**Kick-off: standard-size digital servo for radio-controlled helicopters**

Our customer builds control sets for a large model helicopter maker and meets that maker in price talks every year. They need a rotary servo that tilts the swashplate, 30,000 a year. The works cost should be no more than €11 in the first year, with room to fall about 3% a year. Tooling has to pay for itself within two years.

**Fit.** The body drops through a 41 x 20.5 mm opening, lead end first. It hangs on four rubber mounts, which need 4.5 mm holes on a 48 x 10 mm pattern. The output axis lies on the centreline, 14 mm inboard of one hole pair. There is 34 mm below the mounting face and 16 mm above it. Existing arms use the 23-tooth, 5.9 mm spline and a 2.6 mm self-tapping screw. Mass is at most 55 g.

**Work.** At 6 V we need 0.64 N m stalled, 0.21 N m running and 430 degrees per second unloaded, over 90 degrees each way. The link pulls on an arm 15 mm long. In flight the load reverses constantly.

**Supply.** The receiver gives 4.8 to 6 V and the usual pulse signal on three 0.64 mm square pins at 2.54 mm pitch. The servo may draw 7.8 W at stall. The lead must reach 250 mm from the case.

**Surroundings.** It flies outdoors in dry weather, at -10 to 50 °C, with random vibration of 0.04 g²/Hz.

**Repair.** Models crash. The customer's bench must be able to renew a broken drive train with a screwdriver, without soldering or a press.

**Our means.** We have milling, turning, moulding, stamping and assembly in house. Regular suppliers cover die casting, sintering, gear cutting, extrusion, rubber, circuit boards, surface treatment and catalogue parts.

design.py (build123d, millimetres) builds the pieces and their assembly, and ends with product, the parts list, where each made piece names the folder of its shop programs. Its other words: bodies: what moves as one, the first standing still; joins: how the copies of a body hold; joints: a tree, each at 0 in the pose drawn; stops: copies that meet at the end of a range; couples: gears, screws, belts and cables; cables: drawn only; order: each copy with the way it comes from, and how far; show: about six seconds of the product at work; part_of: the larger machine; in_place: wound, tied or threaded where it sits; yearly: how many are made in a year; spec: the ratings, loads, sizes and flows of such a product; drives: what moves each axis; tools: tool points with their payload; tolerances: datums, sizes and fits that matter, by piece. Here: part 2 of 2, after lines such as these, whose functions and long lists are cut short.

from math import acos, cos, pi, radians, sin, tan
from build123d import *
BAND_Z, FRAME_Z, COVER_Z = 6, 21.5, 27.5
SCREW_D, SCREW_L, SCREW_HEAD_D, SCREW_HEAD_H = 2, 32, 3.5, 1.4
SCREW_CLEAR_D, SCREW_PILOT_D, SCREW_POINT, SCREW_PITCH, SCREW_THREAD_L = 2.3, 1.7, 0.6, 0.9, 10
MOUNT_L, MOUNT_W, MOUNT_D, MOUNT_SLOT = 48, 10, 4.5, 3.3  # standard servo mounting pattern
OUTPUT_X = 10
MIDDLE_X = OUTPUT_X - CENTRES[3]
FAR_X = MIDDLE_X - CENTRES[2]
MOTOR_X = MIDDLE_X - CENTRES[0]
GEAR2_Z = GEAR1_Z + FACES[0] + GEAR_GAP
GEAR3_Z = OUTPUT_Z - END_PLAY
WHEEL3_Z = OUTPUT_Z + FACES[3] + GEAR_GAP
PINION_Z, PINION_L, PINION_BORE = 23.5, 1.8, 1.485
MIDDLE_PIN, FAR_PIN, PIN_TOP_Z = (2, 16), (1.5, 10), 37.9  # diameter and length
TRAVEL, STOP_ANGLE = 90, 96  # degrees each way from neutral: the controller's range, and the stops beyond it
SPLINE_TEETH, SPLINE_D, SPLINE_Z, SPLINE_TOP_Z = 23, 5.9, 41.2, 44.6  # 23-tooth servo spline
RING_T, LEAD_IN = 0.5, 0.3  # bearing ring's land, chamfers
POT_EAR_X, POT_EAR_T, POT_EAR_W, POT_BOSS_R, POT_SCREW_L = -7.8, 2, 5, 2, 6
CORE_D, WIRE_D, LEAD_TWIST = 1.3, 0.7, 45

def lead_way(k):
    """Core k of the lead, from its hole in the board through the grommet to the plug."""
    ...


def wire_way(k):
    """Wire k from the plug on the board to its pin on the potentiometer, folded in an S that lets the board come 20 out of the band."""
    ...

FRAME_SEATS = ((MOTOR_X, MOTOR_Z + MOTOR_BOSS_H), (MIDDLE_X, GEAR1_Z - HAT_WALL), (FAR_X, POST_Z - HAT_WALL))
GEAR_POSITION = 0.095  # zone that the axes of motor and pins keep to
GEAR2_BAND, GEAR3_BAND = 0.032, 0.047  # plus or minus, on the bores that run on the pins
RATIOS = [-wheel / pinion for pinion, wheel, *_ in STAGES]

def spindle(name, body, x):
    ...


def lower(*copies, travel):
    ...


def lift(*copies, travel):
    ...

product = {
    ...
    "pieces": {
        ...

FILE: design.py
        "Far pin": {"bought": "hardened dowel pin 1.5 m6 x 10, steel, ISO 8734", "material": "steel", "finish": "steel", "grams": 0.14},
        "Plug": {"bought": "receiver plug, 3-way 2.54 mm, keyed, with crimp contacts, 6 V 3 A", "material": "PA6", "finish": "black plastic", "grams": 0.5},
        "Potentiometer socket": {"bought": "board socket JST BM03B-SRSS-TB, 3-way 1 mm, keyed, top entry, 50 V 1 A", "material": "PA6", "finish": "white plastic", "grams": 0.08},
        "Potentiometer plug": {"bought": "wire plug JST SHR-03V-S, 3-way 1 mm, keyed, with crimp contacts, 50 V 1 A", "material": "PA6", "finish": "white plastic", "grams": 0.05},
        "Motor screw, thread lock": {"bought": "ISO7045 M1.6x4"},
        "Potentiometer screw": {"bought": "thread-forming pan head screw 2 x 6, cross recess", "material": "steel", "finish": "blackened steel", "grams": 0.18,
                                "threads": [{"male": True, "d": SCREW_D, "pitch": -SCREW_PITCH, "from": [0, 0, 0], "to": [0, 0, -POT_SCREW_L]}]},
        "Case screw": {"bought": "thread-forming pan head screw 2 x 32, cross recess", "material": "steel", "finish": "blackened steel", "grams": 0.8,
                       "threads": [{"male": True, "d": SCREW_D, "pitch": -SCREW_PITCH, "from": [0, 0, SCREW_THREAD_L - SCREW_L], "to": [0, 0, -SCREW_L]}]},
    },
    "bodies": {
        "case": ["Middle frame-1"],
        "output": ["Output gear-1", "Upper bearing inner ring-1", "Lower bearing outer ring-1", "Potentiometer shaft-1"],
        "third gear": ["Third gear-1"],
        "second gear": ["Second gear-1"],
        "first gear": ["First gear-1", "First gear pinion-1"],
        "rotor": ["Motor shaft-1", "Motor pinion-1"],
    },
    # The bearings lie between shoulders and the pins between blind sockets, so none of them depends on its fit to stay.
    # The inner rings and the pins slide, so that cover, gears and pins come off by hand.
    "joins": [
        ["Motor pinion-1", "Motor shaft-1", "press"],
        ["First gear-1", "First gear pinion-1", "overmould"],
        ["Upper bearing outer ring-1", "Top cover-1", "press"],
        ["Lower bearing outer ring-1", "Output gear-1", "press"],
        ["Potentiometer shaft-1", "Output gear-1", "press"],  # keyed by its flat, and tight on four ribs only
        ["Motor-1", "Band-1", "glue"],  # heat-conducting adhesive fills the seat: the band is the motor's heat sink
        ["Control board-1", "Motor-1", "solder"],
        ["Potentiometer socket-1", "Control board-1", "solder"],
        ["Potentiometer plug-1", "Potentiometer socket-1", "press"],
        ["Insulating pad-1", "Bottom cap-1", "glue"],
        ["Label-1", "Top cover-1", "glue"],
    ],
    "joints": [
        {**spindle("output", "output", OUTPUT_X), "range": [-TRAVEL, TRAVEL]},
        spindle("third gear", "third gear", MIDDLE_X),
        spindle("second gear", "second gear", FAR_X),
        spindle("first gear", "first gear", MIDDLE_X),
        spindle("rotor", "rotor", MOTOR_X),
    ],
    "stops": [{"joint": "output", "at": end, "between": ["Output gear-1", "Top cover-1"]} for end in (-STOP_ANGLE, STOP_ANGLE)],
    "couples": [
        {"follows": "third gear", "drive": "output", "ratio": RATIOS[3], "between": ["Third gear-1", "Output gear-1"]},
        {"follows": "second gear", "drive": "third gear", "ratio": RATIOS[2], "between": ["Second gear-1", "Third gear-1"]},
        {"follows": "first gear", "drive": "second gear", "ratio": RATIOS[1], "between": ["First gear pinion-1", "Second gear-1"]},
        {"follows": "rotor", "drive": "first gear", "ratio": RATIOS[0], "between": ["Motor pinion-1", "First gear-1"]},
    ],
    # 195:1 at 90% a stage: 0.64 N m stalled, a third of it running, 60 degrees in 0.14 s unloaded
    "drives": [{"joint": "output", "by": ["Motor-1", "Motor shaft-1"], "rated": 0.21, "peak": 0.64, "speed": 430, "brake": False}],
    "tools": [{"on": "Output gear-1", "at": [OUTPUT_X, 0, SPLINE_TOP_Z], "payload_kg": 1.4}],
    # Supply: 4.8 to 6 V, 1.3 A stalled, from the receiver through the plug and the red and brown cores (22 AWG) to J1.
    # Logic: 3.3 V, 10 mA, from the regulator U2, for the controller U1 and the potentiometer.
    # Motor: H-bridge Q1 to Q4, its terminals soldered into the board. U1 reads its current across the shunt R12, holds it to 1.29 A at stall, and cuts it back to the rated 0.42 A after 2 s of overload.
    # Potentiometer: three wires with a service loop and a keyed plug to the socket J2, wiper to U1's converter.
    # Command: pulses on the orange core to U1's interrupt pin. It has no brake and no stop button; pulling the plug stops it.
    # U1 is programmed through its test pads; its firmware is not part of this design
    "cables": [
        *[{"d": CORE_D, "finish": colour, "through": lead_way(k)} for k, colour in enumerate(("#5a341c plastic", "#d0101c plastic", "#f59a14 plastic"))],
        *[{"d": WIRE_D, "finish": colour, "through": wire_way(k)} for k, colour in enumerate(("black plastic", "white plastic", "red plastic"))],
    ],
    "order": [
        {"put": ["Middle frame-1"]},
        {"group": "motor", "steps": [{"put": ["Motor-1", "Motor shaft-1"]}, lower("Motor pinion-1", travel=5)]},
        lift("@motor", travel=24),
        lower("Motor screw, thread lock-1", "Motor screw, thread lock-2", travel=10),
        lift("Potentiometer-1", "Potentiometer shaft-1", travel=32),
        lift("Potentiometer screw-1", travel=10),
        lower("Middle pin-1", "Far pin-1", travel=12),  # by hand; the cover keeps them in
        {"group": "gear 1", "steps": [{"put": ["First gear pinion-1"]}, {"put": ["First gear-1"], "in_place": "poured"}]},
        lower("@gear 1", travel=16),
        lower("Second gear-1", travel=14),
        {"group": "output", "steps": [{"put": ["Output gear-1"]}, lift("Lower bearing outer ring-1", "Lower bearing inner ring-1", travel=5)]},
        lower("@output", travel=12),  # the potentiometer's back stands on the fixture
        lower("Third gear-1", travel=18),
        {"group": "cover", "steps": [{"put": ["Top cover-1"]}, lift("Upper bearing outer ring-1", "Upper bearing inner ring-1", travel=14)]},
        lower("@cover", travel=20),
        lift("Band-1", travel=24),
        lift("Grommet-1", travel=8),  # threaded on the lead, it comes in with the board
        # the potentiometer is plugged in while the board is held below the band; the motor's terminals are then soldered from underneath
        {"group": "board", "steps": [{"put": ["Control board-1"]}, lower("Potentiometer socket-1", travel=6), lower("Potentiometer plug-1", travel=6)]},
        lift("@board", travel=15),
        {"group": "cap", "steps": [{"put": ["Bottom cap-1"]}, lower("Insulating pad-1", travel=8)]},
        lift("@cap", travel=10),
        lift("Case screw-1", "Case screw-2", "Case screw-3", "Case screw-4", travel=36),
        lower("Label-1", travel=8),
        lower("Plug-1", travel=5),  # comes crimped on the lead
    ],
    "show": [
        {"move": {"output": 45}, "seconds": 0.8},
        {"move": {"output": -45}, "seconds": 1},
        {"move": {"output": TRAVEL}, "seconds": 1.4},
        {"move": {"output": -TRAVEL}, "seconds": 1.8},
        {"move": {"output": 0}, "seconds": 1},
    ],
    "tolerances": {
        "Middle frame": {"features": [{"at": [x, 0, z - FRAME_Z], "position": GEAR_POSITION} for x, z in FRAME_SEATS]},
        "Motor pinion": {"features": [{"at": [0, 0, PINION_L / 2], "size": [-0.003, 0.003]}]},
        "Top cover": {"features": [{"at": [MIDDLE_X, 0, PIN_TOP_Z - COVER_Z - LEAD_IN], "position": GEAR_POSITION}]},
        "Second gear": {"features": [{"at": [0, 0, WHEEL3_Z - GEAR2_Z], "size": [-GEAR2_BAND, GEAR2_BAND]}]},
        "Third gear": {"features": [{"at": [0, 0, WHEEL3_Z - GEAR3_Z], "size": [-GEAR3_BAND, GEAR3_BAND]}]},
    },
    "spec": {"grams": 47, "volts": 6, "watts": 7.8, "mates": [["Top cover-1", f"holes {MOUNT_L}x{MOUNT_W}"]],
             "loads": [{"joint": "output", "newton_metres": 0.64}], "use": "model helicopter, outdoor", "celsius": [-10, 50], "g2_per_hz": 0.04},
}
